We build and service a six-axis industrial robot with a 3 kg payload. We need its upper arm with wrist (axes 4, 5 and 6) as one unit, for new robots and as a spare.

1. Volume: 4,000 a year.
2. Payload: 3 kg, centred 91 mm ahead of the tool face. At rest it loads axes 4 and 5 with 4.8 N m and axis 6 with 2.2 N m. In motion it sees 28 m/s² on top of its weight.
3. Geometry: axis 4 passes axis 3 at right angles, 70 mm to the side. Axes 4, 5 and 6 meet 302 mm ahead of axis 3. The tool face is 72 mm further on.
4. Travel: ±160°, ±120° and ±400° at 320, 320 and 420°/s. Axes 4 and 5 need hard stops within 3° past their range.
5. Lower arm: sixteen M3 screws on a 54 mm circle, in four groups at 18° steps. The stepped seat has bores of 79, 67 and 47 mm.
6. Tool face: ISO 9409-1-31.5-4-M5.
7. Supply it with motors 4 and 6, which must hold when power is off. Our fitter moves over motor 5 with any belt or coupling, the plastic covers and the main harness. Motor 5 has a 40 mm frame, a 30 mm pilot and two M4 screws on 46 mm.
8. The harness crosses axis 4 as two flat bands, each 12 × 2 mm. Where they move, their bending radius must be at least 18 mm.
9. Room: the wrist, with its 2 mm cover, stays within 65 mm of axis 4, measured along axis 5. Nothing reaches more than 95 mm behind axis 3.
10. Mass: 6.5 kg at most.
11. Use: indoors, IP30 with the covers on.
12. Maker: a robot builder with milling, turning, sheet metal and assembly, and suppliers for castings, forgings, mouldings, extrusions and drives.

## Design

**What 3 kg does to three axes**

The load's centre lies 72 + 91 = 163 mm from the wrist centre. Weight and acceleration together give 3 × (28 + 9.8) = 113 N; I use 115 N. That is 115 × 0.163 = 19 N m on axes 4 and 5, or about 20 N m with the wrist's own weight. On axis 6, 2.2 N m at rest means a 75 mm offset, so the peak is 115 × 0.075 = 8.6 N m.

The larger load is the bending moment on axis 4. The bearing there sits 79 mm ahead of axis 3, so the payload's lever is 386 mm: 115 × 0.386 = 44 N m. About 2.8 kg of wrist at a 0.2 m lever adds 21 N m. That makes 66 N m, or 68 with motor 5 (0.5 kg at 0.12 m).

**Where three motors can lie**

Motor 4 lies on its own axis, beside the axis 3 barrel. It is 122 mm long and ends 67 mm behind axis 3. Placed wholly ahead of axis 3, it would push its reducer beyond 122 mm and leave too little length for the harness and for motor 5.

Motor 5 can't stand on its own axis. Reducer, wall and a 90 mm motor would reach about 146 mm from axis 4, and 65 is allowed. It therefore stands in a bay 102 mm behind the wrist centre, parallel to axis 5, and drives through a belt under the cheek. Two 32-tooth 3M pulleys at that distance need 2 × 102.3 + 96 = 300.6 mm of belt. A stock 300 mm belt fits, as the motor slides 2.5 mm to tension it.

Motor 6 could sit in the forearm and drive through nested shafts and bevel gears, but those shafts would take the harness's way through axis 4. I put it in the tilt housing, across the wrist centre, where its weight hardly loads axis 5. Its lead outlets swing on a 62 mm radius, and the bay's front wall is hollowed to 72.5 mm.

**Three reducers of one size**

All three are housed strain wave units, size 14, 70 mm across, each with a crossed roller bearing. With the flexspline fixed, the joint ratio is one more than the gear's.

- Axis 4: 50:1, long high-torque type. The 100 W motor gives 0.32 × 51 × 0.7 = 11 N m against 5.1 at rest, and runs at 2,720 rpm. The reducer allows 23 N m for starts and stops, against 20. Its bearing takes 74 N m, against 68.
- Axis 5: 100:1, flat type, rated 5.4 N m against 5.1 at rest. It allows only 19 N m for starts and stops. The long type is 6.5 mm longer, and would bring the pulley's guard and cover to 67 mm from axis 4.
- Axis 6: 50:1, flat. The 50 W motor gives 0.16 × 51 × 0.7 = 5.7 N m against 2.2, at 3,570 rpm. The reducer allows 12 N m against 8.6.

One bearing carries each joint. A fork with a second cheek would share the load on axis 5, but it adds mass and a second seat that must line up with the first. I use a single low cheek.

**Castings that carry the moment**

Elbow housing, wrist body and tilt housing are A356, gravity die cast and treated to T6, which yields at 190 MPa or more. Milling them from solid would turn most of each block into chips, 4,000 times a year. Pressure die casting can't form the elbow's undercut motor room, which needs a sand core, and its trapped gas blisters in solution treatment. Outer walls have 1.2° of draft, most pockets 1.2 to 2°, and most machined seats 1.5 mm of stock.

The elbow has mostly 6 mm walls and one side cut off at 25° for the cover, so motor 4 and its plugs can be reached. The lower arm's sixteen screws pass an 8 mm web from below.

The wrist body is an open box that runs out into the cheek. Its whole moment, about 51 N m, enters through the rear wall, which rises as a half disc and is 6.5 mm thick under the upper screws. A sharp corner there would crack first, so it is blended with R5 at the rim and R4 at the front. I estimate a peak near 80 MPa, still to be tested. Handbooks give cast A356-T6 only some 60 to 90 MPa for long life under full reversal, so the fatigue sum must be done before release, and the wall thickened if it falls short.

Four M4 screws hold this wall to the hub. Tipping over the lower edge, the upper two see about 0.6 kN each, against 3.75 kN of preload (3 N m ÷ (0.2 × 4 mm)). The lower two lean by 20°, so a straight driver clears the bay's front wall.

**Getting the harness across axis 4**

A hollow reducer would let the harness run down the centre, but motor 4's shaft is there. Instead, a turned 6061 hub leads from reducer to wrist and serves as a spool. Its waist is 36 mm, exactly twice the 18 mm bending radius, inside a smooth 80 mm bore.

The two bands lie side by side as a loose spiral. At mid-travel, 2.5 turns at a mean radius of 29 mm take about 460 mm. Over ±160° this goes from about 2 to 3 turns. One moulded saddle holds the bands on a steel guide beside the reducer, another on the hub. From there they enter a slot with R3 edges and leave through the hub's 22 mm bore.

**Stops**

On axis 4, a 6 mm pin in the hub meets a polyurethane sleeve on a post in the neck's end plate, at ±161.5°. The sleeve's mitred ends let the pin land flat from both sides.

On axis 5, a lug under the tilt housing runs in a curved groove round the reducer and meets polyurethane buffers at ±121°. A point load of 3 kg at 0.91 m/s brings 1.2 J; I allow 1.4 J for a bulky one. Axis 6 needs no stop, as no cable crosses it.

**The input of axis 5**

A short 42CrMo4 shaft carries pulley and wave generator. A 688 bearing locates it and a 686 floats in the tilt housing, so heat and tolerances can't load them against each other. A lip seal keeps grease off the belt. The pulley is bought with two flanges, so the motor's pulley needs none.

**Leads**

Motors 4 and 6 each have a power lead to a six-way plug and an encoder lead to an eight-way plug. Those of motor 4 end on a sheet bracket inside the elbow's cover. Those of motor 6 are tied inside the drum and turn with it. The tilt housing has threads for its cover and for a harness clamp.

**Assembly and service**

Motor 4 goes in first, then its seal, wave generator and reducer through the neck, then guide, hub and end plate. The wrist body is built up on the bench with shaft, pulley and reducer 5, and screwed to the hub from inside the bay. Tilt housing, motor 6, and reducer 6 with its flange follow. Motors 4 and 6 come off only after their reducers, because each wave generator's set screws lie inside its reducer. In the field the arm is exchanged whole.

**Check against the brief**

- Volume: the processes suit 4,000 a year. Maker: met, with castings, mouldings, drives and standard parts bought and the other pieces turned, milled or made from sheet. Cost: not costed.
- Load at rest: met on reducer ratings, 5.1 of 7.0, 5.1 of 5.4 and 2.2 of 3.7 N m; the margin on axis 5 is thin.
- 28 m/s²: met on reducer torque for axes 4 and 6. **Missed on axis 5**: at full load and offset the controller must hold it to 26 m/s². The long reducer would cure this, if its supplier confirms 20 N m for starts and stops, but it needs 67 mm beside axis 4: may the wrist have these 2 mm more, or is 26 m/s² enough for you? The tilting loads on bearings 5 and 6, about 20 and 12 N m, are still to be checked against the supplier's ratings. Bearing 4 isn't proven either: its 68 of 74 N m rests on estimated masses without covers and harness, and must be worked out again with them.
- Geometry: met, 70, 302 and 72 mm. Lower arm seat: met, sixteen 3.5 mm holes on 54 mm, bores of 79, 67 and 47 mm. Tool face: met, four M5 on 31.5 mm, with a 40 mm spigot. Motor 5's seat: met, a 30.5 mm slot for the pilot and two M4 on 46 mm.
- Travel: met, ±161.5° and ±121° to first contact, and axis 6 turns freely. Hard stops: **missed so far**, as neither axis's stop is worked out for payload and rotor together; first contact is 1.5° and 1° past the range, and how far the polyurethane gives in a full-speed hit is to be tested.
- Speed: axis 4 met, within its motor's rated 3,000 rpm (100 W ÷ 0.32 N m). Axis 6 needs 3,570 rpm, above its motor's rated 3,000, and axis 5 needs 5,390 rpm from motor 5; both are to be tested, once the motors' makers confirm top speed and torque there.
- Holding without power: brakes in motors 4 and 6, which must hold 5.1 ÷ 51 = 0.10 and 2.2 ÷ 51 = 0.04 N m; their ratings are still to be had from the supplier. A loaded axis 5 relies on motor 5's brake. With that motor or its belt off, nothing holds the load, so the payload must come off first. A yellow label on the bay's outer wall, beside motor 5, says so, and the service manual must repeat it. The reducer's drag should hold the 0.3 N m that remains (5.1 − 4.8), but its back-driving torque isn't confirmed yet.
- Room: met, 58.5 mm to the pulley's guard and about 61 with the cover; about 82 mm behind axis 3, which leaves 13 mm for the elbow's cover. On the other side there is room for a motor 5 of up to 95 mm.
- Mass: met, 5.74 kg.
- IP30: to be tested with the covers on.
- Harness: the 18 mm radius is met by calculation where the bands move. Past the hub's saddle they lie still, but turn over R3 edges. Laying, this tight turn and flex life are to be tested.

The weak spots are the 8% margin on bearing 4, the fatigue of the wrist's rear corner, and axis 5's buffers. These take the payload's energy only; the rotor's is left to the motor's brake and drive. As a stop matters most when the drive has failed, buffers and lug must be worked out and tested for payload and rotor together at full speed, and so must axis 4's pins and sleeve, which meet the same payload at the same speed; larger buffers may cost room in the cheek.

The model below still has the present stops and the flat reducer 5. I won't release it before the stops, bearing 4 and the wrist's fatigue are settled and you have chosen between 2 mm and 2 m/s².

design.py (build123d, millimetres) builds the pieces and their assembly, and ends with product, the parts list, where each made piece names the folder of its shop programs. Its other words: bodies: what moves as one, the first standing still; joins: how the copies of a body hold; joints: a tree, each at 0 in the pose drawn; holds_by: the pair that keeps a setting, or hand, or load; flexible: thin and springy; stops: copies that meet at the end of a range; couples: gears, screws, belts and cables; order: each copy with the way it comes from, and how far; show: about six seconds of the product at work; stands: false if it is held, hung or bolted down; mounted: what a wall, door or bench holds; part_of: the larger machine; carries: the load of its use; yearly: how many are made in a year; spec: the ratings, loads, sizes and flows of such a product; drives: what moves each axis; tools: tool points with their payload; unit: two parts of one bought reducer or screw; harnesses: wires and cables with their ends, holds and runs, cut to length. Part 1 of 3:

FILE: design.py
"""Upper arm with wrist of a 3 kg six-axis robot (axes 4, 5 and 6), as it is sold for a spare.

Motors 4 and 6 and the three reducers belong to it. Motor 5 with its belt, the plastic covers and the
robot's main harness are spares of their own: the arm has their seats, threads and cable ways.
"""
import functools
from collections import namedtuple
from math import cos, degrees, pi, radians, sin, tan

from build123d import *


# ---- Skeleton and pose
AXIS_Z, OFFSET, ARM, FLANGE_X = 58, 70, 302, 72
HEIGHT = 59.4
ROLL, TILT, TURN = 2, -95.5, 2
ROLL_RANGE, TILT_RANGE, TURN_RANGE = 160, 120, 400
PAYLOAD_AT = 91  # the centre of the rated 3 kg, from the tool face

# ---- Shop sizes
DRAFT, POCKET_DRAFT = 1.2, 2  # both ways from the dies' parting lines
STOCK = 1.5
LEAD_IN, SMALL_LEAD_IN = 0.5, 0.3
SLIP = 0.02  # off a pilot that goes into an H7 bore
TIGHT, JOURNAL = 0.01, 0.004  # for the one tight ring of a ball bearing: off an N7 seat, or on a k5 journal
SLIDING = 0.008  # for its other ring: on a G6 seat, or off a g5 journal
LIP_GRIP, SEAL_GRIP = 0.35, 0.1  # a side: a seal's lip on its shaft, and its rubber case in the bore
PITCH = {2.5: 0.45, 3: 0.5, 4: 0.7, 5: 0.8}
CLEAR = {2.5: 2.9, 3: 3.4, 4: 4.5}
HEAD = {2.5: (4.5, 2), 3: (5.5, 2.5), 4: (7, 3), 5: (8.5, 4)}  # ISO 4762: head and key
SUNK_HEAD_D, COUNTERSINK_D = 6.72, 6.9  # ISO 10642 M3
DRILL_POINT = 140
DOWEL_D, DOWEL_L, DOWEL_GRIP = 3, 8, 0.02
DOWEL_SEAT = DOWEL_D - DOWEL_GRIP  # the hole that a pin is pressed into
DOWEL_SLOT, DOWEL_END_PLAY = (0.5, DOWEL_D + SLIP), 0.4  # radial travel and width, over a reducer's dowel: the pilot centres, the dowel only clocks

# ---- Strain wave reducers, size 14, hat type; z from the rear face toward the output
# Ratio; length of the case; half diagonal of a crossed roller; the output's sealing land; height of the rim round the seal; height of the cam's set screws
Gear = namedtuple("Gear", "ratio length roller land rim set_screw_z")
GEAR_4 = Gear(50, 23, 3.2, 51, 0, 8.5)
GEAR_5 = Gear(100, 16.5, 2.4, 51, 0, 3.2)  # flat, as the cheek has no room for more
GEAR_6 = Gear(50, 16.5, 2.4, 48, 1, 3.2)  # flat
RED_D, RED_PCD = 70, 64
BRIM_T, BRIM_BORE, RACE_Z = 4, 48, 10.5
OUT_D, OUT_PROUD, OUT_SEAL_W, OUT_SEAL_T, SEAL_RIM_D = 51, 0.5, 3, 2.5, 58
OUT_4, OUT_5, OUT_6 = (gear.length + OUT_PROUD for gear in (GEAR_4, GEAR_5, GEAR_6))
OUT_PCD, OUT_BORE, OUT_WEB, OUT_THREAD, OUT_PILOT_L = 43, 20, 5, 7, 3
OUT_DOWEL_HOLE, FLANGE_DOWEL_HOLE = 4.5, 4.1  # depths in outputs 4 and 5, and in output 6
OUT_SLOT_DEPTH, FLANGE_SLOT_DEPTH = (DOWEL_L - hole + DOWEL_END_PLAY for hole in (OUT_DOWEL_HOLE, FLANGE_DOWEL_HOLE))
RACE_R, HAT_D, HAT_WALL = 26.2, 36, 0.4
CAM_Z, CAM_W, CAM_GAP, CAM_HUB_D = 0.5, 6, 0.8, 16
CAM_END, SET_SCREW_ANGLES = (12, 2), (-45, 45)  # the wall that is screwed to the end of a motor's shaft
MOUNT_ANGLES = [quarter + a for quarter in range(0, 360, 90) for a in (30, 60)]
CLOSE_ANGLES = list(range(0, 360, 45))
OUT_ANGLES = [a + 22.5 for a in CLOSE_ANGLES]
DIAGONALS = [45, 135, 225, 315]
ORING_BORE, OUTPUT_ORING_BORE, ORING_CORD, ORING_GROOVE = 53, 26, 1.5, (2, 1.2)
ORING_STRETCH = 0.4  # so that a ring stays in its groove while the piece is fitted

# ---- Servo motors, 40 mm frame; z from the mounting face along the shaft
MOTOR_W, MOTOR_CORNER, MOTOR_NOTCH = 40, 3, 12.5
MOTOR_FLANGE_T, MOTOR_FLANGE_CORNER = 5, 5
MOTOR_4_L, MOTOR_6_L = 122, 90
CAP_L, ENCODER_L, BRAKE_L = 23, 7, 30
PILOT_D, PILOT_L, MOTOR_PCD, MOTOR_ANGLES = 30, 2.5, 46, (45, 225)
SHAFT_D, SHAFT_L, SHAFT_FLAT, SHAFT_FLAT_L, SHAFT_THREAD = 8, 25, 3.5, 11, 7
STATOR_D, ROTOR_D, MOTOR_BEARING = 34, 18, (8, 19, 6)
BRAKE_DISC_D, CODE_DISC_D = 30, 26
OUTLET, OUTLET_AT = (8.6, 18, 22), (13, 56)  # the encoder's and the power lead's, from the rear end
MOTOR_WALL, MOTOR_SEAL_T = 13.5, 7  # between motor and reducer
MOTOR_THREAD, REDUCER_THREAD = 8.5, 8  # blind, so that no grease passes the wall

# ---- Elbow housing; origin on axis 3, in the plane of axis 4
BARREL_R, BARREL_TOP, BARREL_BLEND = 49, 49, 6
BODY_HALF, BEVEL_R, CREASE_R = 48.6, 54, 12
WALL, CORE_R = 6, 2.5
SLANT = 25  # the cover's seat, through the point where axis 4 passes axis 3
REAR_ARC, REAR_END, REAR_EDGE_R = ((-87, 43), (-70, 16.5)), (-38, -11.5), 13
FAR_RISE = 3
GATE_PAD = (0.5, 7.5, (150, 200))  # proud, half height, between these angles
BODY_X = (10, 56, 102)  # start, start of the bevels, start of the shoulder
SHOULDER = [(102, 48.6, 54, 1.5), (105, 48.6, 53.8, 3), (108, 48.6, 52.6, 8), (110.5, 48.55, 50.4, 30),
            (113, 48.45, 49, 41.5), (116, 48.1, 48.4, 45.5), (119, 47.4, 47.7, 46)]  # x, flats, bevel, far corner
NECK_R, NECK_X = 48.3, 145
MOUTH_D, MOUTH_L = 80, 46  # bored smooth: the harness coils in it
NECK_WINDOW = (119, 28, 5)  # under the cover, to reach the saddles: front, height, corner
BROW, BROW_Y = ((100, 47.8), (109.5, 47.8), (122, 35)), 114
POCKET_X, POCKET_Y, POCKET_Z, POCKET_R = (48.5, 63), (14, 47.6), 20.5, 4.5
POCKET_EDGE_R, POCKET_WALL = 2, 3.2
EAR_ANGLE, EAR_R, EAR_ROOT, EAR_TIP, EAR_T, EAR_SCREW = -8, 66, (42, 15), 7.5, 11, (56, -6)
EAR = [(-30, 47), (0, 50), (28, 50.6), (34, 51.8), (37, 55), (BARREL_TOP - EAR_T, EAR_R + 0.3), (BARREL_TOP + STOCK, EAR_R)]  # height, reach
EAR_WASHER, EAR_BLEND, EAR_TIP_R = (5.1, 8.8, 1.6), 6, 9
LUG_R, LUG_ANGLES, LUG_TOP, LUG_EDGE_R = (53.2, 58.8), (116.5, 149), 54.5, 0.8
LUG_NICK = (1.2, 0.6)
MARK_R, MARK_ANGLE, MARK = 56, 158.5, (6, 3, 1)
RIM_BORE, RIM_DEPTH, RECESS_R, LEDGE_Z = 91.8, 3, 45.2, 32
RIM_FACE_R = 52.4
RIBS, RIB_R = 16, 0.9
SEAT_STEPS = [(79, 30.5), (67, 30), (47, 24.5), (21, 21.5), (17, 18.5)]  # bore and floor; for a size 20 strain wave unit
SEAT_PCD, SEAT_HOLE = 54, 3.5
SEAT_ANGLES = [quarter + a for quarter in range(0, 360, 90) for a in (18, 36, 54, 72)]
SKIRT_R, WEB_Z, WEB_BOSS = 44, 22, (21.5, 14)  # the barrel from below
HEAD_FACE = (45, 77)  # the ring under the heads of the axis 3 screws
WAY_ANGLE, WAY_SIZE, WAY_Z = 138, (30, 36), -18  # the harness's way from barrel to motor room
MOTOR_4_X = 55
REDUCER_4_X = MOTOR_4_X + MOTOR_WALL
MOTOR_4_FACE = (49.2, 125, 30, 10)  # from y, to y, half height, corner
COLLAR_R, COLLAR_L = 39, 4
COVER_SCREWS, COVER_SCREW_Z, COVER_BOSS = (-58, 20, 100), 42, (4.5, 14)  # along the slant

# ---- Neck end plate and output hub
PLATE_T, PLATE_EDGE_R = 5.4, 1.5
PLATE_PCD, PLATE_GAP, PLATE_PILOT_L = 87, 0.4, 4
HUB_X = REDUCER_4_X + OUT_4
HUB_D, HUB_FOOT_L, HUB_SCREW_SEAT, HUB_WAIST_D, HUB_WAIST_L = 55, 7, 3.8, 36, 32.5  # the screw heads lie sunk in the foot
HUB_RIM = (78, 2)  # closes the coil's chamber toward the stop
HUB_PILOT, HUB_BORE = (28, 3), (22, 56)
HUB_SLOT, HUB_SLOT_FLAT, HUB_SLOT_EDGE_R, HUB_SLOT_FLOOR = (24, 15), 14.3, 3, 7
HUB_PCD, ACCESS_D = 40, 6
# The two lower wrist screws lean, so that a straight driver passes over the bay's front wall
LOW_SCREWS, LOW_SCREW_LEAN = (15, -14), 20  # to each side, height on the joint face
LOW_HEAD_SEAT, LOW_SPOT_FACE = (8, 7), (5, 1)  # diameter and distance from the joint face, in the wrist and in the hub

# ---- The harness's way across axis 4
# The robot's harness crosses as two flat bands of greased PTFE flex wire side by side, ten AWG24 for power and fourteen AWG28 for signals, each 12 x 2 and 460 long between two saddles.
# At zero the saddles stand opposite each other. The bands lie as a loose spiral, 3 turns near the hub at one stop and 2 near the neck's wall at the other, and never flex under 18 radius.
# From the hub's saddle they lie still: half round the waist, in by the slot, out through the bore.
COIL_Z = HUB_FOOT_L + HUB_WAIST_L / 2
BAND_T, BAND_SQUEEZE = 2, 0.2
SADDLE, SADDLE_FOOT, SADDLE_HOLE = (31, 9, 4.5), (6.5, BAND_T - BAND_SQUEEZE), 2.3
SADDLE_SCREW, SADDLE_FLAT, SADDLE_X = (2.9, 8), 17, HUB_X + COIL_Z
GUIDE_R, GUIDE_W, GUIDE_X, GUIDE_SCREWS = 37, 12, (55.5, SADDLE_X + SADDLE[0] / 2), [(59.5, 0), (65.5, 0)]

# ---- The stop of axis 4: a pin in the hub meets a polyurethane sleeve on a pin in the end plate
STOP_PIN_D, HUB_PIN_L, HUB_PIN_SEAT, HUB_PIN_Z = 6, 22, 12, 45.3
STOP_POST_R, STOP_POST_L, STOP_SLEEVE = 33.7, 16, (5.8, 10, 6.5)  # the sleeve's bore, and its strip's width and height
ROLL_STOP = ROLL_RANGE + 1.5
SLEEVE_INSET, SLEEVE_MITRE = 0.5, 180 - ROLL_STOP  # from the post toward the hub; each end lies flat on the hub's pin
SLEEVE_HALF = (STOP_POST_R - SLEEVE_INSET) * tan(radians(SLEEVE_MITRE)) - STOP_PIN_D / 2 / cos(radians(SLEEVE_MITRE))

# ---- Wrist body; origin at the wrist centre
WRIST_REAR, WRIST_HALF, WRIST_NOSE_R, WRIST_TAPER_X, WRIST_CORNER = -147.5, 46.3, 43.5, -50, 8
WRIST_BOTTOM, WRIST_PARTING, WRIST_EDGE_R = -50, -39, 4.5
CHEEK_Z, LAND_R, LAND_Z = -33, 41.6, -31.3
SWING_R, SWING_CORNER, SWING_EDGE, SWING_ROOT_R = 72.5, 26.5, (-77, 51), 11
RELIEF_R, RELIEF_Z, RELIEF_SIDE = 42.4, -37.3, 19
CHEEK_RING = (48.6, -33.5)  # the shallow turned step round the land: radius, floor
BAY_WALL, BAY_REAR, BAY_FLOOR = 3.6, -141, -40
DISC_R, DISC_PAD_W, DISC_PAD_Z, DISC_STEP = 27.5, 18, 31, (-132, 27.5, 33, 4)
DISC_BLEND, DISC_ROOT_R = 5, 4  # at the half disc's rim and the bay's corners, and at its front face: the wrist's whole moment passes here
PAD_MARK = (3, 1)
CORNER_BOSS, FRONT_POST, POST_R = (-138.5, 37.3), (-78, 17.5), 5.5
ROUND_WINDOW, SQUARE_WINDOW, CLAMP_SCREW = (-118, -23.5, 22), (-95.3, -23.7, 18, 3.5), (-83, -6.6)
SUPPORT_SCREWS = [(-106.5, -35.5), (-94.5, -35.5)]  # for the harness's connector support
WINDOW_DEPTH, MOTOR_5_FACE, HUB_FACE_DROP = 7, 10, 6
SCREW_FACE = (24.5, 9, 6)  # inside the rear wall, under the upper hub screws: half width, floor, corner
MOTOR_5_AT, MOTOR_5_Z, MOTOR_5_BOSS_R = (-102, -7.5), -37, 5.5
MOTOR_5_BORE, MOTOR_5_SLIDE = 30.5, 2.5
LABEL, LABEL_Z = (44, 22, 2, 0.2), -20  # outside the bay's near wall, beside motor 5: width, height, corner, thickness
NUT_PLATE, NUT_PLATE_T, NUT_PLATE_BORE = (-29, 23, 23, 4), 3, 33  # from the axis of motor 5: rear, front, half width; corner
NUT_PLATE_SCREWS = [(-22, -7), (-22, 7)]  # behind the motor's pulley, clear of the belt
BELT_ROOM_Z, BELT_ROOM_X, CHEEK_UNDER, SKIRT_WALL = -44, -51, -48.5, 5
SIDE_COVER_SCREWS, SIDE_BOSS_R = [(-138.5, -37.3), (-138.5, 37.3), (-62, -38), (-62, 38), (38.3, 0)], 4
PLUG_SCREWS, PLUG_SEAT = [(-42, -19.5), (-42, 16)], (7.5, -34.1)  # they close the calibration tool's threads
REDUCER_5_Z = -43

# ---- The stop of axis 5: a lug under the drum runs in a groove of the cheek, between two polyurethane buffers
TILT_STOP = TILT_RANGE + 1
STOP_R, STOP_GROOVE = 37.2, (5, -37.3)
STOP_LUG_R, STOP_LUG_ANGLE, STOP_LUG_Z = (35.8, 39.3), 12, -36.8
BUFFER, BUFFER_Z, BUFFER_GRIP = (12.2, 4, 8), -39.5, 0.2
BUFFER_SPAN = degrees((BUFFER[0] - BUFFER_GRIP - STOP_GROOVE[0]) / STOP_R)  # of its pocket, between the centres of the round ends
BUFFER_ANGLE = TILT_STOP + STOP_LUG_ANGLE + degrees(BUFFER[0] / 2 / STOP_R)

# ---- Input of axis 5
# The lower bearing locates the shaft: its outer ring is tight, between a lip and a snap ring; its inner ring slides on and is clamped by the pulley.
# The upper bearing floats: it is pressed on the shaft beforehand, and slides in the tilt housing.
LOWER_BEARING, UPPER_BEARING, INPUT_SEAL, SNAP_RING = (8, 16, 5), (6, 13, 5), (12, 16, 3), (14.2, 16.8, 1)
SNAP_RING_Z, SNAP_RING_GAP, SNAP_GROOVE_W = REDUCER_5_Z - INPUT_SEAL[2] - SNAP_RING[2], 4, 1.1
LOWER_BEARING_Z = SNAP_RING_Z - LOWER_BEARING[2]
BEARING_NOSE_D, BEARING_LIP = 21, (14, 1)
ABUTMENT_D, END_FLOAT = 9.6, 0.5
SEAL_LEAD_IN = 2.1  # a cone of 30 degrees to ISO 6194-1, as the shaft enters its seal against the lip
PULLEY_TEETH, BELT_PITCH, PULLEY_W, PULLEY_Z = 32, 3, 8.4, -57.5  # HTD 3M, for a belt of 6
PULLEY_D = round(PULLEY_TEETH * BELT_PITCH / pi - 0.76, 1)
PULLEY_GROOVE = (1.28, 0.91, 15, 0.3)  # ISO 13050 H3M: depth, root radius, flank angle, tip radius
PULLEY_FLANGE, PULLEY_RECESS, PULLEY_HUB_D, END_WASHER = (34, 0.7), (22.5, 4), 10.4, (12, 2)
INPUT_END_Z, FLAT_W = PULLEY_Z + END_WASHER[1] + 0.2, 4
GUARD_R, GUARD_ANGLES, GUARD_Z, GUARD_ROOT_R = (21, 25), (-105, 113), -58.5, 1.5  # a rib round the pulley, open toward the belt
PULLEY_ROOF_Z = -48

# ---- Tilt housing; origin at the wrist centre, x along axis 6
DRUM_R, DRUM_TOP, DRUM_FOOT, DRUM_FLOOR, DRUM_REAR = 41.9, 32, -30.5, -21, -12
DRUM_INNER_R, DRUM_INNER_HALF = 37.6, 29.7
NOSE_R, NOSE_BLEND, NOSE_LIP = 37.5, 7, 1.5
MOTOR_6_X = 32.5
REDUCER_6_X = MOTOR_6_X + MOTOR_WALL
MOTOR_SEAT_HALF, MOTOR_SEAT_R, MOTOR_SEAT_LOW = 22.5, 8, DRUM_FLOOR + 0.1
TOP_NOTCH = (36, 14.2, 22)  # front, half width, floor
LEAD_WINDOW = (4, -16, 24, 5)  # front, bottom, top, corner
SWELL_R, SWELL_H, SWELL_ANGLE, SWELL_BLEND = 20, 4.8, 74, 5  # the flank swells over the power outlet
OUTLET_RELIEF = (14, 31.5, 16)  # milled inside it: front, side, half height
TIE_HOLES, TIE_HOLE_D, TIE_GROOVE_W, TIE_FLOOR = [(9, 23), (14.5, 15), (25, 13)], 4, 5, 35  # for the ties of motor 6's leads, which lie sunk in a groove
TILT_COVER_SCREWS, TILT_CLAMP_SCREWS = [(-35, 28), (-35, -12), (35, 28)], [(-35, 2), (-35, 16)]  # in the drum's rear faces
OUTPUT_5_Z = REDUCER_5_Z + OUT_5
HEAD_GROOVE, HEAD_GROOVE_R, SCREW_SEAT_Z, COUNTERBORE_D = (28.5, 35.8, -23.1), 1, -23.4, 6

# ---- Tool flange, ISO 9409-1-31.5-4-M5; z from the reducer's output face
FLANGE_D, FLANGE_PCD, FLANGE_RECESS, FLANGE_PIN_D = 40, 31.5, (20, 7), 5
FLANGE_T = FLANGE_X - REDUCER_6_X - OUT_6
FLANGE_STEP = (44, 1.5)
FLANGE_SCREW_PCD, FLANGE_THREAD = 28, 5.9  # screwed on from inside the output ring
GREASE_BORE = 12  # under the sealing disc
DISC_T, DISC_GRIP = 1, 0.09

# ---- Plugs: width, height, length, pitch
POWER_PLUG, ENCODER_PLUG = (9.4, 13.6, 24, 4.2), (12.9, 6.9, 17, 3)
PLUG_COLLAR, PLUG_PLAY = 5, 0.3
# Motor 6's leads are tied inside the drum and hang free from there. In the tilt housing's frame: each plug's rear end, way and latch side;
# place and way of each lead's tie and of both ends of its shrunk sleeve; the points between
FREE_PLUGS = [((12, -107, 26), (8, -24, -5), (1, 0.4, 0.55)), ((72, -84, 14), (13, -12, -6), (1, 1, -0.4))]
POWER_6_STATIONS = [((22, 25, 13), (0.15, -0.15, 1)), ((11, -67, 51.5), (-0.1, -1, -0.3)), ((10.5, -80, 47), (0, -1, -0.35))]
ENCODER_6_STATIONS = [((11.8, 26.5, 19), (1, 0, 0.68)), ((41, -58, 32.5), (0.6, -0.8, -0.1)), ((54, -73, 31), (0.65, -0.75, -0.1))]
POWER_6_WAY = [(23, 19, 29), (21, 8, 38), (18, -11, 46), (15, -33, 52), (12.5, -56, 54)]
ENCODER_6_WAY = [(19, 16, 28), (20, -2, 32), (20, -16, 33), (24, -33, 36), (35, -50, 33)]
SPARE_PAIR_WAY = [(3, -100, 40), (-1, -107, 27), (1, -98, 11), (-2, -85, 22), (1, -75, 36), (4, -58, 41)]
VARISTOR, VARISTOR_AT = (4, 32), ((4, -85, 31), (-1, 32, 1.5))

# ---- Connector bracket of motor 4
SHEET_T, BEND_R = 2, 2
BRACKET_Y, BRACKET_Z, BRACKET_L, BRACKET_CORNER = (91.5, 113), (-24, 14), 66, 2  # 6 inside the elbow's cover
BRACKET_PLUGS = [(104.5, -13, 0), (103, 4, 90)]  # power and encoder: y, z, turn
BRACKET_SCREWS = [(103, 11), (103, -7.5)]  # the driver passes through the plugs' windows
TIE_SLOT, TIE_BRIDGE, TIE_AT = (5, 2), 8, 30
POWER_4_WAY = [(18, 72, -31), (32, 88, -35), (40, 97, -25)]  # in the housing's frame
ENCODER_4_WAY = [(-22, 83, -27), (0, 96, -33), (24, 103, -36), (41, 104, -30), (46, 102, -16), (41, 98, -2)]


def polar(r, angle, centre=(0, 0)):
    return centre[0] + r * cos(radians(angle)), centre[1] + r * sin(radians(angle))


def circle_of(pcd, angles, centre=(0, 0)):
    return [polar(pcd / 2, a, centre) for a in angles]


def lean(height, angle=DRAFT):
    return abs(height) * tan(radians(angle))


def level(z):
    return Plane.XY.offset(z)


def under(z):
    """A face that looks down; its y runs against the piece's."""
    return Plane((0, 0, z), (1, 0, 0), (0, 0, -1))


def ahead(x, y=0):
    return Plane((x, y, 0), (0, 1, 0), (1, 0, 0))


def behind(x, y=0):
    """A face that looks to the rear; its y runs against the piece's z."""
    return Plane((x, y, 0), (0, 1, 0), (-1, 0, 0))


def beside(y):
    """A face that looks to the far side; its y runs against the piece's z."""
    return Plane((0, y, 0), (1, 0, 0), (0, 1, 0))


HUB_L = ARM + WRIST_REAR - HUB_X
COVER_SEAT = Plane((0, OFFSET, 0), (*polar(1, SLANT), 0), (*polar(1, SLANT + 90), 0))
FAR_WALL, GUIDE_SEAT = beside(WRIST_HALF), beside(OFFSET + GUIDE_R)
LOW_WRIST_FACE = Plane((WRIST_REAR, 0, LOW_SCREWS[1]), (0, 1, 0), Vector(1, 0, 0).rotate(Axis.Y, -LOW_SCREW_LEAN))
LOW_HUB_FACE = Plane((0, LOW_SCREWS[1], HUB_L), (1, 0, 0), Vector(0, 0, 1).rotate(Axis.X, -LOW_SCREW_LEAN))

# ---- Holes: the face they start from, their places on it, size, depth, how they are finished, and their countersink
Holes = namedtuple("Holes", "face spots d depth kind through sink", defaults=("drill", False, 0))
MOUNT_SPOTS, OUT_SPOTS, OUT_DOWEL = circle_of(RED_PCD, MOUNT_ANGLES), circle_of(OUT_PCD, OUT_ANGLES), circle_of(OUT_PCD, [0])
HUB_SPOTS, HUB_DOWEL = circle_of(HUB_PCD, DIAGONALS[:2]), circle_of(HUB_PCD, [0])
LOW_SPOTS = [(-LOW_SCREWS[0], 0), (LOW_SCREWS[0], 0)]
FLANGE_SPOTS, FLANGE_DOWEL = circle_of(FLANGE_SCREW_PCD, OUT_ANGLES), circle_of(FLANGE_PCD, [90])
MOTOR_SPOTS, MOTOR_5_SCREWS = circle_of(MOTOR_PCD, MOTOR_ANGLES), circle_of(MOTOR_PCD, MOTOR_ANGLES, MOTOR_5_AT)
ELBOW_HOLES = {
    "axis 3 screws": Holes(level(SEAT_STEPS[1][1]), circle_of(SEAT_PCD, SEAT_ANGLES), SEAT_HOLE, SEAT_STEPS[1][1] - WEB_Z, through=True, sink=SEAT_HOLE + 2 * SMALL_LEAD_IN),
    "ear screw": Holes(level(BARREL_TOP), [EAR_SCREW], 5, EAR_T + 2, "tap", True),
    "reducer screws": Holes(ahead(REDUCER_4_X, OFFSET), MOUNT_SPOTS, 3, REDUCER_THREAD, "tap"),
    "motor screws": Holes(behind(MOTOR_4_X, OFFSET), MOTOR_SPOTS, 4, MOTOR_THREAD, "tap"),
    "end plate screws": Holes(ahead(NECK_X, OFFSET), circle_of(PLATE_PCD, DIAGONALS), 3, 8, "tap"),
    "bracket screws": Holes(behind(MOTOR_4_X), BRACKET_SCREWS, 3, 7.5, "tap"),
    "guide screws": Holes(GUIDE_SEAT, GUIDE_SCREWS, 3, 7, "tap"),
    "cover screws": Holes(COVER_SEAT, [(s, z) for s in COVER_SCREWS for z in (-COVER_SCREW_Z, COVER_SCREW_Z)], 3, 7, "tap"),
}
WRIST_HOLES = {
    "shell screws": Holes(level(0), [(CORNER_BOSS[0], -CORNER_BOSS[1]), CORNER_BOSS, FRONT_POST], 3, 8, "tap"),
    "reducer screws": Holes(level(REDUCER_5_Z), MOUNT_SPOTS, 3, REDUCER_5_Z - CHEEK_UNDER, "tap", True),
    "plug screw seats": Holes(level(LAND_Z), PLUG_SCREWS, PLUG_SEAT[0], LAND_Z - PLUG_SEAT[1], "flat"),
    "plug screws": Holes(level(PLUG_SEAT[1]), PLUG_SCREWS, 3, 7, "tap"),
    "side cover screws": Holes(under(WRIST_BOTTOM), SIDE_COVER_SCREWS, 3, 6, "tap"),
    "nut plate screws": Holes(under(BELT_ROOM_Z), [(MOTOR_5_AT[0] + x, -MOTOR_5_AT[1] - y) for x, y in NUT_PLATE_SCREWS], 3, BAY_FLOOR - BELT_ROOM_Z, "tap", True),
    "hub screws": Holes(behind(WRIST_REAR), [(y, -z) for y, z in HUB_SPOTS], CLEAR[4], BAY_REAR - WRIST_REAR, through=True),
    "low hub screw seats": Holes(LOW_WRIST_FACE.offset(LOW_HEAD_SEAT[1] + 5), LOW_SPOTS, LOW_HEAD_SEAT[0], 5, "flat"),
    "low hub screws": Holes(LOW_WRIST_FACE.offset(LOW_HEAD_SEAT[1]), LOW_SPOTS, CLEAR[4], LOW_HEAD_SEAT[1] + 1, through=True),
    "hub dowel": Holes(behind(WRIST_REAR), HUB_DOWEL, DOWEL_D, DOWEL_L / 2 + 0.3, "ream"),
    "clamp screw": Holes(FAR_WALL, [(CLAMP_SCREW[0], -CLAMP_SCREW[1])], 3, 5, "tap", True),
    "support screws": Holes(FAR_WALL, [(x, -z) for x, z in SUPPORT_SCREWS], 3, 5.5, "tap", True),
}
TILT_HOLES = {
    "output screw seats": Holes(level(DRUM_FLOOR), OUT_SPOTS, COUNTERBORE_D, DRUM_FLOOR - SCREW_SEAT_Z, "flat"),
    "output screws": Holes(under(OUTPUT_5_Z), OUT_SPOTS, CLEAR[3], DRUM_FLOOR - OUTPUT_5_Z, through=True),
    "tie holes": Holes(beside(TIE_FLOOR), [(x, -z) for x, z in TIE_HOLES], TIE_HOLE_D, TIE_FLOOR - MOTOR_SEAT_HALF, "flat"),
    "cover screws": Holes(behind(DRUM_REAR - 1), [(y, -z) for y, z in TILT_COVER_SCREWS], 3, 7, "tap"),
    "harness clamp screws": Holes(behind(DRUM_REAR - 1), [(y, -z) for y, z in TILT_CLAMP_SCREWS], 3, 7, "tap"),
    "reducer screws": Holes(ahead(REDUCER_6_X), MOUNT_SPOTS, 3, REDUCER_THREAD, "tap"),
    "motor screws": Holes(behind(MOTOR_6_X), [(x, -y) for x, y in MOTOR_SPOTS], 4, MOTOR_THREAD, "tap"),
}
HUB_HOLES = {
    "driver ways and screw seats": Holes(level(HUB_L), OUT_SPOTS, ACCESS_D, HUB_L - HUB_SCREW_SEAT, "flat"),
    "wrist screws": Holes(level(HUB_L), HUB_SPOTS, 4, 11, "tap"),
    "low spot faces": Holes(LOW_HUB_FACE.offset(LOW_SPOT_FACE[1]), LOW_SPOTS, LOW_SPOT_FACE[0], 2 * LOW_SPOT_FACE[1], "flat"),
    "low wrist screws": Holes(LOW_HUB_FACE.offset(-LOW_SPOT_FACE[1]), LOW_SPOTS, 4, 9.5, "tap"),
    "saddle screw seat": Holes(ahead(1 - HUB_BORE[0] / 2), [(0, COIL_Z)], COUNTERBORE_D, SADDLE_FLAT - SHEET_T + 1 - HUB_BORE[0] / 2, "flat"),
    "saddle screw": Holes(behind(-SADDLE_FLAT), [(0, -COIL_Z)], CLEAR[3], SHEET_T, through=True),
    "stop pin": Holes(behind(-HUB_D / 2), [(0, -HUB_PIN_Z)], STOP_PIN_D - DOWEL_GRIP, HUB_PIN_SEAT, "ream"),
    "wrist dowel": Holes(level(HUB_L), HUB_DOWEL, DOWEL_SEAT, DOWEL_L / 2, "ream"),
    "output screws": Holes(under(0), OUT_SPOTS, CLEAR[3], HUB_SCREW_SEAT, through=True),
}
FLANGE_HOLES = {
    "tool screws": Holes(level(FLANGE_T), circle_of(FLANGE_PCD, DIAGONALS), 5, FLANGE_T, "tap", True, 5 + 2 * LEAD_IN),
    "tool pin": Holes(level(FLANGE_T), circle_of(FLANGE_PCD, [270]), FLANGE_PIN_D, FLANGE_T, "ream", True, FLANGE_PIN_D + 2 * SMALL_LEAD_IN),
    "output screws": Holes(under(0), FLANGE_SPOTS, 3, FLANGE_THREAD, "tap"),
}
PLATE_HOLES = {
    "neck screws": Holes(level(PLATE_T), circle_of(PLATE_PCD, DIAGONALS), CLEAR[3], PLATE_T, "drill", True, COUNTERSINK_D),
    "stop post": Holes(level(PLATE_T), [(STOP_POST_R, 0)], STOP_PIN_D - DOWEL_GRIP, PLATE_T + PLATE_PILOT_L, "ream", True),
}
SLEEVE_HOLES = {"stop post": Holes(level(STOP_SLEEVE[2]), [(0, 0)], STOP_SLEEVE[0], STOP_SLEEVE[2], through=True)}
INPUT_HOLES = {"end screw": Holes(under(INPUT_END_Z), [(0, 0)], 3, SHAFT_THREAD, "tap")}
ROTOR_HOLES = {"end screw": Holes(level(SHAFT_L), [(0, 0)], 3, SHAFT_THREAD, "tap")}
NUT_PLATE_HOLES = {"motor screws": Holes(level(NUT_PLATE_T), MOTOR_SPOTS, 4, NUT_PLATE_T, "tap", True)}


# ---- Features that several pieces use
def facing_up(sketch):
    """A sketch's face on the XY plane, looking up whichever way round it was drawn."""
    face = sketch.face()
    return face if face.normal_at().Z > 0 else -face


def outline(points, plane=Plane.XY):
    """A closed sketch through points; a third number rounds that corner."""
    with BuildSketch() as sketch:
        with BuildLine():
            Polyline(*[p[:2] for p in points], close=True)
        make_face()
        for x, y, radius in (p for p in points if len(p) > 2):
            fillet(sketch.vertices().sort_by_distance((x, y, 0))[0], radius)
    return plane * facing_up(sketch)


def turned(profile, plane=Plane.XY):
    """A profile of (radius, height) revolved about the plane's normal."""
    with BuildPart() as part:
        revolve(outline(profile, Plane.XZ), Axis.Z)
    return plane * part.part


def ring(bore, outside, z0, z1, plane=Plane.XY):
    return turned([(bore / 2, z0), (outside / 2, z0), (outside / 2, z1), (bore / 2, z1)], plane)


def seat(d, depth, plane, lead_in=LEAD_IN):
    """The room of a bore under a face, with its lead-in chamfer."""
    return turned([(0, 0), (d / 2 + lead_in, 0), (d / 2, -lead_in), (d / 2, -depth), (0, -depth)], plane)


def groove_middle(bore):
    return bore + ORING_STRETCH + ORING_GROOVE[0]


def o_ring_groove(bore, plane):
    """The room of an O-ring under a face."""
    (width, depth), middle = ORING_GROOVE, groove_middle(bore)
    return ring(middle - width, middle + width, -depth, 0, plane)


def sector(radii, angles, plane):
    """A sketch of part of a ring."""
    with BuildSketch() as sketch:
        with BuildLine():
            inner, outer = [CenterArc((0, 0), r, angles[0], angles[1] - angles[0], mode=Mode.PRIVATE) for r in radii]
            add([inner, outer])
            Line(inner @ 0, outer @ 0)
            Line(inner @ 1, outer @ 1)
        make_face()
    return plane * facing_up(sketch)


def shaft_flat(angle, z0, z1):
    """The room of a flat on a drive shaft."""
    return Rot(Z=angle) * Solid.make_box(1, SHAFT_D, z1 - z0, Plane((SHAFT_FLAT, -SHAFT_D / 2, z0)))


def dowel_slot(spot, z, depth):
    """The room of a radial slot in a face that looks down."""
    with BuildPart() as room:
        with BuildSketch(Plane((*spot, z), (*spot, 0), (0, 0, 1))):
            SlotCenterToCenter(*DOWEL_SLOT)
        extrude(amount=depth)
    return room.part


def first_drill(holes):
    """Diameter and depth of the drill that opens a hole."""
    if holes.kind == "tap":
        return holes.d - PITCH[holes.d], holes.depth + 3 * PITCH[holes.d]
    if holes.kind == "ream":
        return round(holes.d - 0.2, 1), holes.depth + 1
    return holes.d, holes.depth


def drilled(table):
    """The rooms of all holes of a table."""
    rooms = []
    for holes in table.values():
        r, (drill, deep) = holes.d / 2, first_drill(holes)
        mouth = [(holes.sink / 2, 0), (r, r - holes.sink / 2)] if holes.sink else [(r, 0)]
        foot = [(r, -holes.depth), (0, -holes.depth)]
        if holes.kind in ("tap", "ream") and not holes.through:
            foot[1:] = [(drill / 2, -holes.depth), (drill / 2, -deep), (0, -deep - lean(drill / 2, 90 - DRILL_POINT / 2))]
        room = turned([(0, 0), *mouth, *foot])
        rooms += [holes.face.location * Pos(x, y) * room for x, y in holes.spots]
    return rooms


def pocket(plan, depth, root_r=0, taper=POCKET_DRAFT):
    """A drafted body under a level plan, with a rounded floor edge."""
    with BuildPart() as room:
        extrude(-plan, amount=depth, taper=taper)
        if root_r:
            fillet(room.edges().group_by(Axis.Z)[0], root_r)
    return room.part


def boss(plan, height, taper=DRAFT, edge_r=0):
    """A drafted body over a level plan."""
    return pocket(plan, height, edge_r, taper).mirror(level(plan.center().Z))


# ---- Elbow housing
def body_section(x, half, bevel_r, far_r, far):
    """Across axis 4: three flats, the near corners bevelled by a circle (or only rounded), the far ones rounded."""
    with BuildSketch() as section:
        flat = ((bevel_r or BEVEL_R) ** 2 - half ** 2) ** 0.5
        ridge = -half - lean(flat)
        if bevel_r:
            with BuildLine():
                Polyline((-flat, -half), (far, -half), (far, half), (-flat, half))
                RadiusArc((-flat, half), (-half, flat), -bevel_r)
                Polyline((-half, flat), (ridge, 0), (-half, -flat))
                RadiusArc((-half, -flat), (-flat, -half), -bevel_r)
            make_face()
        else:
            add(outline([(far, -half), (far, half), (ridge + lean(half), half), (ridge, 0), (ridge + lean(half), -half)]))
        fillet([v for v in section.vertices() if v.X < 0 and abs(v.Y) > 1], CREASE_R if bevel_r else 3)
        fillet(section.vertices().group_by(Axis.X)[-1], far_r)
    return ahead(x, OFFSET) * section.face()


def rear_block(inset):
    """The upper half of the motor room's end behind the barrel; with an inset, its inside."""
    with BuildPart() as block:
        with BuildSketch(mode=Mode.PRIVATE) as plan:
            with BuildLine():
                wall = Line(REAR_END, REAR_ARC[1])
                TangentArc(REAR_ARC[1], REAR_ARC[0], tangent=wall % 1)
                Polyline(REAR_ARC[0], (REAR_ARC[0][0] + 30, 2 * OFFSET), (BODY_X[1], 2 * OFFSET), (BODY_X[1], REAR_END[1]), REAR_END)
            make_face()
            if inset:
                offset(amount=-inset, kind=Kind.INTERSECTION)
        add(boss(facing_up(plan), BODY_HALF - inset))
        fillet([e for e in block.edges().group_by(Axis.Z)[-1] if e.center().X < REAR_END[0]], REAR_EDGE_R - inset)
        split(bisect_by=ahead(BODY_X[0]), keep=Keep.BOTTOM)
    return block.part


def pocket_plan(grow, z):
    (x0, x1), (y0, y1), r = POCKET_X, POCKET_Y, POCKET_R + grow
    return outline([(x0 - grow, y0 - grow, r), (x1 + grow, y0 - grow, r), (x1 + grow, y1 + grow, r), (x0 - grow, y1 + grow, r)], level(z))


def side_pocket(grow):
    """The lightening pockets between barrel and bevels; grown, the metal round them."""
    upper = pocket(pocket_plan(grow, BARREL_TOP + 2), BARREL_TOP + 2 - POCKET_Z + grow, POCKET_R + grow - 1.5)
    return [upper, upper.mirror(Plane.XY)]


def barrel(top, bottom):
    return turned([(0, bottom), (BARREL_R - lean(bottom), bottom), (BARREL_R, 0), (BARREL_R - lean(top), top), (0, top)], Plane.XY.rotated((0, 0, EAR_ANGLE)))


def barrel_underside():
    """The room below the axis 3 seat, from which its screws go in."""
    bottom, top, (boss_r, boss_z) = -AXIS_Z - STOCK, WEB_Z - STOCK, WEB_BOSS
    return turned([(0, bottom), (SKIRT_R, bottom), (SKIRT_R - lean(top - bottom, POCKET_DRAFT), top, 4), (boss_r, top, 1.5), (boss_r - 3, boss_z, 3), (0, boss_z)])


def barrel_recess():
    """The recess as cast, with its ribs and with stock on the seat."""
    top = BARREL_TOP + STOCK
    foot_r = RECESS_R - lean(top - LEDGE_Z, POCKET_DRAFT)
    inner_d, inner_z = SEAT_STEPS[2]
    with BuildPart() as room:
        add(turned([(0, top), (RECESS_R, top), (foot_r, LEDGE_Z, 1.5), (inner_d / 2 - STOCK, LEDGE_Z, 1), (inner_d / 2 - 2 * STOCK, inner_z + STOCK, 2), (0, inner_z + STOCK)],
                   Plane.XY.rotated((0, 0, 180 / RIBS))))
        with PolarLocations(foot_r + 0.2, RIBS):
            with Locations(Location((0, 0, LEDGE_Z - 1), (0, POCKET_DRAFT, 0))):
                Cone(RIB_R + 0.2, RIB_R - 0.2, top - LEDGE_Z + 2, align=(Align.CENTER, Align.CENTER, Align.MIN), mode=Mode.SUBTRACT)
    return room.part


def elbow_trunk():
    """Motor room, bevelled body and barrel, blended into each other."""
    far = BODY_HALF + FAR_RISE
    with BuildPart() as trunk:
        extrude(body_section(BODY_X[0], BODY_HALF, None, 1.5, far), amount=BODY_X[1] - BODY_X[0], dir=(1, 0, 0))
        split(bisect_by=Plane.XY)
        add(rear_block(0))
        box, tower = trunk.part, barrel(AXIS_Z + STOCK, -1).split(Plane.XY)
        add(tower)
        fillet([e for e in new_edges(box, tower, combined=trunk.part) if e.center().Z > 1], BARREL_BLEND)
        scoop = side_pocket(0)[0]
        with BuildPart(mode=Mode.SUBTRACT) as flared:
            add(scoop)
            extrude(pocket_plan(POCKET_EDGE_R + 0.2, BODY_HALF), amount=AXIS_Z)
            fillet(flared.faces().filter_by(Plane.XY).sort_by(Axis.Z)[1].inner_wires()[0].edges(), POCKET_EDGE_R)
        with BuildPart() as front:
            whole = extrude(body_section(BODY_X[1], BODY_HALF, BEVEL_R, 1.5, far), amount=BODY_X[2] - BODY_X[1], dir=(1, 0, 0))
            add(scoop, mode=Mode.SUBTRACT)
            fillet([e for e in new_edges(whole, scoop, combined=front.part) if e.center().X > BODY_X[1] + 0.1], POCKET_EDGE_R)
            split(bisect_by=Plane.XY)
        mirror(about=Plane.XY)
    return trunk.part


def gate_pad():
    """The low pad on the parting line, where the gate is cut off."""
    height, half, angles = GATE_PAD
    wall = Vector(REAR_END) - Vector(REAR_ARC[1])
    out = wall.normalized().rotate(Axis.Z, -90) * height
    with BuildPart() as pad:
        with BuildSketch() as plan:
            Circle(BARREL_R + height)
            add(outline([tuple(Vector(REAR_ARC[1]) + wall * 0.06 + out * k)[:2] for k in (-6, 1)] + [tuple(Vector(REAR_END) + out * k)[:2] for k in (1, -6)]))
            fillet(plan.vertices().filter_by(lambda v: v.X < 0).sort_by(Axis.Y)[0], BARREL_BLEND - height)
            add(outline([(0, 0), *circle_of(8 * BARREL_R, angles)]), mode=Mode.INTERSECT)
        add(boss(facing_up(plan), half))
        mirror(about=Plane.XY)
    return pad.part


@functools.cache
def elbow_skin():
    """The housing as the steel die forms it, before the sand core hollows it."""
    with BuildPart() as skin:
        add([elbow_trunk(), gate_pad()])
        split(bisect_by=level(BARREL_TOP + STOCK), keep=Keep.BOTTOM)
        loft([body_section(x, half, bevel, corner, half + FAR_RISE * (1 - corner / half)) for x, half, bevel, corner in SHOULDER])
        add(ring(0, 2 * NECK_R, BODY_X[2] + 1, NECK_X + STOCK, ahead(0, OFFSET)))
        (x0, z0), (x1, z1), (x2, z2) = BROW
        with BuildPart():
            extrude(outline([(x0, -z0), (x1, -z1, 4), (x2, -z2, 5), (x2 + lean(z2), 0), (x2, z2, 5), (x1, z1, 4), (x0, z0)], Plane.XZ), amount=-ARM / 2)
            extrude(outline([(BROW_Y - lean(AXIS_Z), 0), (BROW_Y, -AXIS_Z), (ARM, -AXIS_Z), (ARM, AXIS_Z), (BROW_Y, AXIS_Z)], ahead(0)), amount=NECK_X, mode=Mode.INTERSECT)
        split(bisect_by=COVER_SEAT, keep=Keep.BOTTOM)
        # the ear for the calibration screw, which runs out downward in a shallow rib
        root_x, root_y = EAR_ROOT
        loft([outline([(root_x, -root_y), (tip, -EAR_TIP, EAR_TIP_R), (tip, EAR_TIP, EAR_TIP_R), (root_x, root_y)], level(z).rotated((0, 0, EAR_ANGLE))) for z, tip in EAR], ruled=True)
        with BuildSketch(mode=Mode.PRIVATE) as root:
            Circle(BARREL_R - lean(BARREL_TOP) - 0.2)
            add(outline([(root_x, 0.2 - root_y), (EAR_R, 0.2 - EAR_TIP), (EAR_R, EAR_TIP - 0.2), (root_x, root_y - 0.2)]))
            fillet([v for v in root.vertices() if root_x < v.X < BARREL_R and abs(v.Y) > 1], EAR_BLEND)
            Rectangle(2 * RIM_FACE_R, 2 * root_y + 2 * EAR_BLEND, mode=Mode.INTERSECT)
            split(bisect_by=ahead(root_x - EAR_BLEND))
        loft([Rot(Z=EAR_ANGLE) * Pos(sunk, 0, z) * facing_up(root) for sunk, z in ((-4, EAR[3][0]), (0, EAR[5][0] + 0.5), (0, EAR[6][0]))], ruled=True)
        # the stop lug of axis 3 and its zero marks
        with BuildSketch(level(BODY_HALF - 1)):
            Circle(LUG_R[1])
            Circle(LUG_R[0], mode=Mode.SUBTRACT)
            add(outline([(0, 0), *circle_of(4 * LUG_R[1], LUG_ANGLES)]), mode=Mode.INTERSECT)
        lug = extrude(amount=LUG_TOP - BODY_HALF + 1, taper=POCKET_DRAFT, mode=Mode.PRIVATE)
        add(lug.fillet(LUG_EDGE_R, [e for e in lug.edges() if e.center().Z > BODY_HALF]))
        width, depth = LUG_NICK
        nick = outline([(-width, LUG_TOP + depth), (0, LUG_TOP - depth), (width, LUG_TOP + depth)], ahead(LUG_R[0]))
        extrude(Rot(Z=sum(LUG_ANGLES) / 2) * nick, amount=LUG_R[1] - LUG_R[0], mode=Mode.SUBTRACT)
        with BuildSketch(level(BODY_HALF - 1)):
            with PolarLocations(MARK_R, 1, MARK_ANGLE):
                SlotOverall(MARK[0] + 1, MARK[1] + 1)
        extrude(amount=MARK[2] + 1, taper=25)
        add([barrel_recess(), barrel_underside()], mode=Mode.SUBTRACT)
    return skin.part


def cross_wall_boss():
    """The round part of the wall that carries motor and reducer 4; it stands out under the cover."""
    x0, x1, r = MOTOR_4_X - STOCK, REDUCER_4_X + COLLAR_L + STOCK, RED_D / 2 - STOCK
    return turned([(PILOT_D / 2 - STOCK, x0), (COLLAR_R, x0), (COLLAR_R, x1), (r, x1), (r, REDUCER_4_X + STOCK, 2), (PILOT_D / 2 - STOCK, REDUCER_4_X + STOCK)], ahead(0, OFFSET).rotated((180, 0, 0)))

@functools.cache
def elbow_room():
    """Motor room, cable chamber and neck: the shape of the sand core."""
    half, mouth_r = BODY_HALF - WALL, MOUTH_D / 2 - STOCK
    with BuildPart() as room:
        add(rear_block(WALL))
        mirror(about=Plane.XY)
        for x0, x1 in ((BODY_X[0], MOTOR_4_X + 3), (REDUCER_4_X - 3, BODY_X[2] - 2)):
            with BuildPart() as chamber:
                extrude(body_section(x0, half, BEVEL_R - WALL, WALL, BODY_HALF + 12), amount=x1 - x0, dir=(1, 0, 0))
                fillet([e for e in chamber.edges().filter_by(Plane.YZ) if e.center().X > BODY_X[0] + 1], CORE_R)
        front, height, r = NECK_WINDOW
        extrude(outline([(HUB_X, -height / 2), (front, -height / 2, r), (front, height / 2, r), (HUB_X, height / 2)], beside(OFFSET + PILOT_D)), amount=NECK_R)
        split(bisect_by=COVER_SEAT.offset(1), keep=Keep.BOTTOM)
        add(turned([(0, MOTOR_4_X), (PILOT_D / 2, MOTOR_4_X), (PILOT_D / 2, BODY_X[2] - 4), (mouth_r, BODY_X[2] - 4), (mouth_r, NECK_X + STOCK + 1), (0, NECK_X + STOCK + 1)], ahead(0, OFFSET)))
        add([barrel(BARREL_TOP, -AXIS_Z), *side_pocket(POCKET_WALL), cross_wall_boss()], mode=Mode.SUBTRACT)
        with BuildSketch(COVER_SEAT.offset(2)):
            with Locations(*[(s, side * (COVER_SCREW_Z + COVER_BOSS[0])) for s in COVER_SCREWS for side in (-1, 1)]):
                SlotCenterToCenter(2 * COVER_BOSS[0], 2 * COVER_BOSS[0], rotation=90)
        extrude(amount=-COVER_BOSS[1] - 2, mode=Mode.SUBTRACT)
        with BuildSketch(Plane((*polar(SKIRT_R - 8, WAY_ANGLE), WAY_Z), (*polar(1, WAY_ANGLE + 90), 0), (*polar(1, WAY_ANGLE), 0))):
            RectangleRounded(*WAY_SIZE, 8)
        extrude(amount=16)
        add(barrel_underside(), mode=Mode.SUBTRACT)
    return room.part


@functools.cache
def elbow_casting():
    with BuildPart() as casting:
        add([elbow_skin(), cross_wall_boss().split(COVER_SEAT.offset(-WALL))])
        add(elbow_room(), mode=Mode.SUBTRACT)
    return casting.part


def make_elbow_housing():
    with BuildPart() as housing:
        add(elbow_casting())
        # both ends of the barrel, and the ear
        with BuildSketch(level(BARREL_TOP)):
            Circle(RIM_FACE_R)
            with PolarLocations(EAR_R - 10, 1, EAR_ANGLE):
                Rectangle(24, 2 * EAR_ROOT[1])
        extrude(amount=STOCK + 1, mode=Mode.SUBTRACT)
        split(bisect_by=level(-AXIS_Z))
        # the seat for reducer 3, and the face under its screw heads
        add(ring(0, RIM_BORE, BARREL_TOP - RIM_DEPTH, BARREL_TOP), mode=Mode.SUBTRACT)
        for (d, floor), top in zip(SEAT_STEPS, [LEDGE_Z] + [z for _, z in SEAT_STEPS]):
            add(seat(d, top - floor, level(top), SMALL_LEAD_IN), mode=Mode.SUBTRACT)
        add(ring(*HEAD_FACE, WEB_BOSS[1], WEB_Z), mode=Mode.SUBTRACT)
        # the seats along axis 4
        split(bisect_by=ahead(NECK_X), keep=Keep.BOTTOM)
        collar = ahead(REDUCER_4_X + COLLAR_L, OFFSET)
        add([seat(MOUTH_D, MOUTH_L, ahead(NECK_X, OFFSET)), ring(0, 2 * COLLAR_R + 1, 0, STOCK + 1, collar), seat(RED_D, COLLAR_L, collar),
             seat(PILOT_D, MOTOR_WALL, ahead(REDUCER_4_X, OFFSET))], mode=Mode.SUBTRACT)
        y0, y1, half, r = MOTOR_4_FACE
        extrude(outline([(y0, -half, r), (y1, -half), (y1, half), (y0, half, r)], ahead(MOTOR_4_X)), amount=-MOTOR_4_X, mode=Mode.SUBTRACT)
        # the flat for the cable guide
        x0, x1 = MOTOR_4_X - STOCK, REDUCER_4_X + COLLAR_L + STOCK
        extrude(outline([(x0, -PILOT_D / 2), (x1, -PILOT_D / 2), (x1, PILOT_D / 2), (x0, PILOT_D / 2)], GUIDE_SEAT), amount=COLLAR_L, mode=Mode.SUBTRACT)
        add(drilled(ELBOW_HOLES), mode=Mode.SUBTRACT)
    return housing.part


# ---- Wrist body
def wrist_plan(inset, z):
    half, nose, rear = WRIST_HALF - inset, WRIST_NOSE_R - inset, WRIST_REAR + 0.1 + inset
    flank = 90 - degrees((WRIST_HALF - WRIST_NOSE_R) / -WRIST_TAPER_X)
    with BuildSketch() as plan:
        with BuildLine():
            side = Line((WRIST_TAPER_X, -half), polar(nose, -flank))
            TangentArc(side @ 1, polar(nose, flank), tangent=side % 1)
            Polyline(polar(nose, flank), (WRIST_TAPER_X, half), (rear, half), (rear, -half), side @ 0)
        make_face()
        fillet(plan.vertices().group_by(Axis.X)[1], 400)
        fillet(plan.vertices().group_by(Axis.X)[0], WRIST_CORNER - inset)
    return level(z) * facing_up(plan)


def swing_plan():
    """What lies in front of the bay: the circle in which motor 6 swings, opening to both sides."""
    x, y = polar(SWING_R, 180 - SWING_CORNER)
    with BuildSketch() as plan:
        with BuildLine():
            ThreePointArc((x, y), (-SWING_R, 0), (x, -y))
            far_x, far_y = 2 * SWING_EDGE[0] - x, 2 * SWING_EDGE[1] - y
            Polyline((x, -y), (far_x, -far_y), (SWING_R, -far_y), (SWING_R, far_y), (far_x, far_y), (x, y))
        make_face()
        fillet([v for v in plan.vertices() if abs(v.Y) < WRIST_HALF], 9)
    return facing_up(plan)


def bay_room():
    """The bay of motor 5; its front wall follows the swing of motor 6 and carries a post for the shell."""
    half = WRIST_HALF - lean(WRIST_PARTING) - BAY_WALL
    (step_x, step_y), (post_x, post_y), front = DISC_STEP[:2], FRONT_POST, -SWING_R - BAY_WALL
    side = [(BAY_REAR + STOCK + 0.1, step_y, DISC_BLEND), (step_x, step_y, 2.5), (step_x + 3, half, 3.5), (front, half, 6)]
    corner = polar(-front, 180 - SWING_CORNER + 2)
    post = [(corner[0] - 0.5, corner[1] + 1, 5), (front + 4, post_y + POST_R + 2, 3.2), (post_x - POST_R, post_y + POST_R - 1, 4.6),
            (post_x - POST_R, post_y - POST_R + 1, 4.6), (front + 0.3, post_y - POST_R - 2, 3.2)]
    plan = outline([*side, *post, (front - 0.8, -8, 60), (corner[0], -corner[1], 6), *[(x, -y, r) for x, y, r in reversed(side)]], level(DISC_STEP[3]))
    mouth = Pos(Z=DISC_ROOT_R) * facing_up(Face(plan.outer_wire().offset_2d(lean(DISC_ROOT_R))))  # the walls run on up through the half disc's root
    return pocket(mouth, DISC_STEP[3] + DISC_ROOT_R - BAY_FLOOR, 2, DRAFT)


def belt_room():
    """The hollow under the cheek, in which the belt of axis 5 runs."""
    bottom, skirt = WRIST_BOTTOM - STOCK, wrist_plan(SKIRT_WALL, 0)
    with BuildPart() as room:
        with BuildSketch(mode=Mode.PRIVATE) as plan:
            add(skirt)
            with Locations(*SIDE_COVER_SCREWS[2:]):
                Circle(SIDE_BOSS_R, mode=Mode.SUBTRACT)
            with Locations(*[(x - SIDE_BOSS_R, y + SIDE_BOSS_R * y / abs(y)) for x, y in SIDE_COVER_SCREWS[:2]]):
                RectangleRounded(4 * SIDE_BOSS_R, 4 * SIDE_BOSS_R, SIDE_BOSS_R, mode=Mode.SUBTRACT)
            fillet([v for v in plan.vertices() if skirt.outer_wire().distance_to(v) < 0.01 < min(v.distance_to(corner) for corner in skirt.vertices())], 2)
        add(boss(level(bottom) * facing_up(plan), BELT_ROOM_Z - bottom, POCKET_DRAFT, 1.5))
        ramp = BELT_ROOM_Z - CHEEK_UNDER
        extrude(outline([(BELT_ROOM_X - ramp, BELT_ROOM_Z + ramp), (BELT_ROOM_X + ramp, CHEEK_UNDER, 3), (SWING_R, CHEEK_UNDER), (SWING_R, BELT_ROOM_Z + ramp)], Plane.XZ),
                amount=WRIST_HALF, both=True, mode=Mode.SUBTRACT)
    return room.part


@functools.cache
def wrist_casting():
    bottom = WRIST_BOTTOM - STOCK
    with BuildPart() as casting:
        add(boss(wrist_plan(0, WRIST_PARTING), STOCK - WRIST_PARTING))
        add(pocket(wrist_plan(0, WRIST_PARTING), WRIST_PARTING - bottom, WRIST_EDGE_R, DRAFT))
        add(pocket(level(STOCK + 1) * swing_plan(), STOCK + 1 - CHEEK_Z, SWING_ROOT_R), mode=Mode.SUBTRACT)
        # the cheek is lowered where the ring of reducer 6 passes over it
        start = polar(RELIEF_SIDE, TILT_RANGE + 90)
        tip, end = (start[0] - start[1] / tan(radians(TILT_RANGE)), 0), polar(100, TILT_RANGE, start)
        with BuildPart(mode=Mode.SUBTRACT):
            add(pocket(outline([tip, (end[0], -end[1]), (SWING_R, -end[1]), (SWING_R, end[1]), end], level(CHEEK_Z + 3)), CHEEK_Z + 3 - RELIEF_Z, 7, 10))
            add(turned([(0, RELIEF_Z - 1), (RELIEF_R + 0.2, RELIEF_Z - 1), (RELIEF_R - 0.4, CHEEK_Z + 4), (0, CHEEK_Z + 4)]), mode=Mode.SUBTRACT)
        add(turned([(0, CHEEK_Z - 1), (LAND_R + 0.1, CHEEK_Z - 1), (LAND_R - 0.1, LAND_Z + STOCK), (0, LAND_Z + STOCK)]))
        # the rear wall rises to a half disc for the hub, with a pad on top, and is blended into a step at each side
        step_x, step_y0, step_y1, step_z = DISC_STEP
        rear, inner, top = WRIST_REAR - STOCK, BAY_REAR + STOCK, DISC_PAD_Z
        with BuildPart():
            with BuildSketch(ahead(rear)) as disc:
                Circle(DISC_R)
                RectangleRounded(DISC_PAD_W, 2 * top, 1)
                Rectangle(2 * step_y1, 2 * step_z)
                fillet([v for v in disc.vertices() if abs(abs(v.Y) - step_z) < 0.01 and abs(v.X) < DISC_R], DISC_BLEND)
            extrude(amount=step_x - rear)
            root = [(step_x, 0), (step_x, step_z), (inner - lean(step_z), step_z, DISC_ROOT_R)]
            extrude(outline([(rear, 0), *root, (inner - lean(top), top), (rear + lean(top), top)], Plane.XZ), amount=WRIST_HALF, both=True, mode=Mode.INTERSECT)
        for side in (-1, 1):
            add(boss(outline([(x, side * y) for x, y in ((WRIST_REAR + 1, step_y0 - 4), (step_x + 1, step_y0 - 4), (step_x + 1, step_y1 + 1), (WRIST_REAR + 1, step_y1 + 1))]), step_z))
        # the raised face for the hub
        slope = lean(WRIST_PARTING) + 0.1
        face = outline([(rear - slope, -step_y1 - slope), (BAY_REAR, -step_y1 - slope), (BAY_REAR, step_y1 + slope), (rear - slope, step_y1 + slope)], level(WRIST_PARTING))
        add([boss(face, -WRIST_PARTING), pocket(face, HUB_FACE_DROP)])
        add([bay_room(), belt_room()], mode=Mode.SUBTRACT)
        # the seat of motor 5, the nose round the input bearing, the pulley's guard, and the cored bore of reducer 5
        with BuildSketch(level(BAY_FLOOR - 1)):
            with Locations(MOTOR_5_AT):
                SlotCenterToCenter(MOTOR_PCD, 2 * MOTOR_5_BOSS_R, rotation=MOTOR_ANGLES[0])
        extrude(amount=MOTOR_5_Z + 1 - BAY_FLOOR + 1, taper=10)
        nose_z = LOWER_BEARING_Z - BEARING_LIP[1] - STOCK
        add(turned([(0, CHEEK_UNDER + 1), (BEARING_NOSE_D / 2 + 1.5, CHEEK_UNDER + 1), (BEARING_NOSE_D / 2 + 1, nose_z), (0, nose_z)]))
        cheek, guard = casting.part, pocket(sector(GUARD_R, GUARD_ANGLES, level(CHEEK_UNDER + 1)), CHEEK_UNDER + 1 - GUARD_Z, 1)
        add(guard)
        fillet(new_edges(cheek, guard, combined=casting.part), GUARD_ROOT_R)
        add(turned([(0, LAND_Z + STOCK), (RED_D / 2 - 1, LAND_Z + STOCK), (RED_D / 2 - STOCK, REDUCER_5_Z + STOCK, 2), (0, REDUCER_5_Z + STOCK)]), mode=Mode.SUBTRACT)
    return casting.part
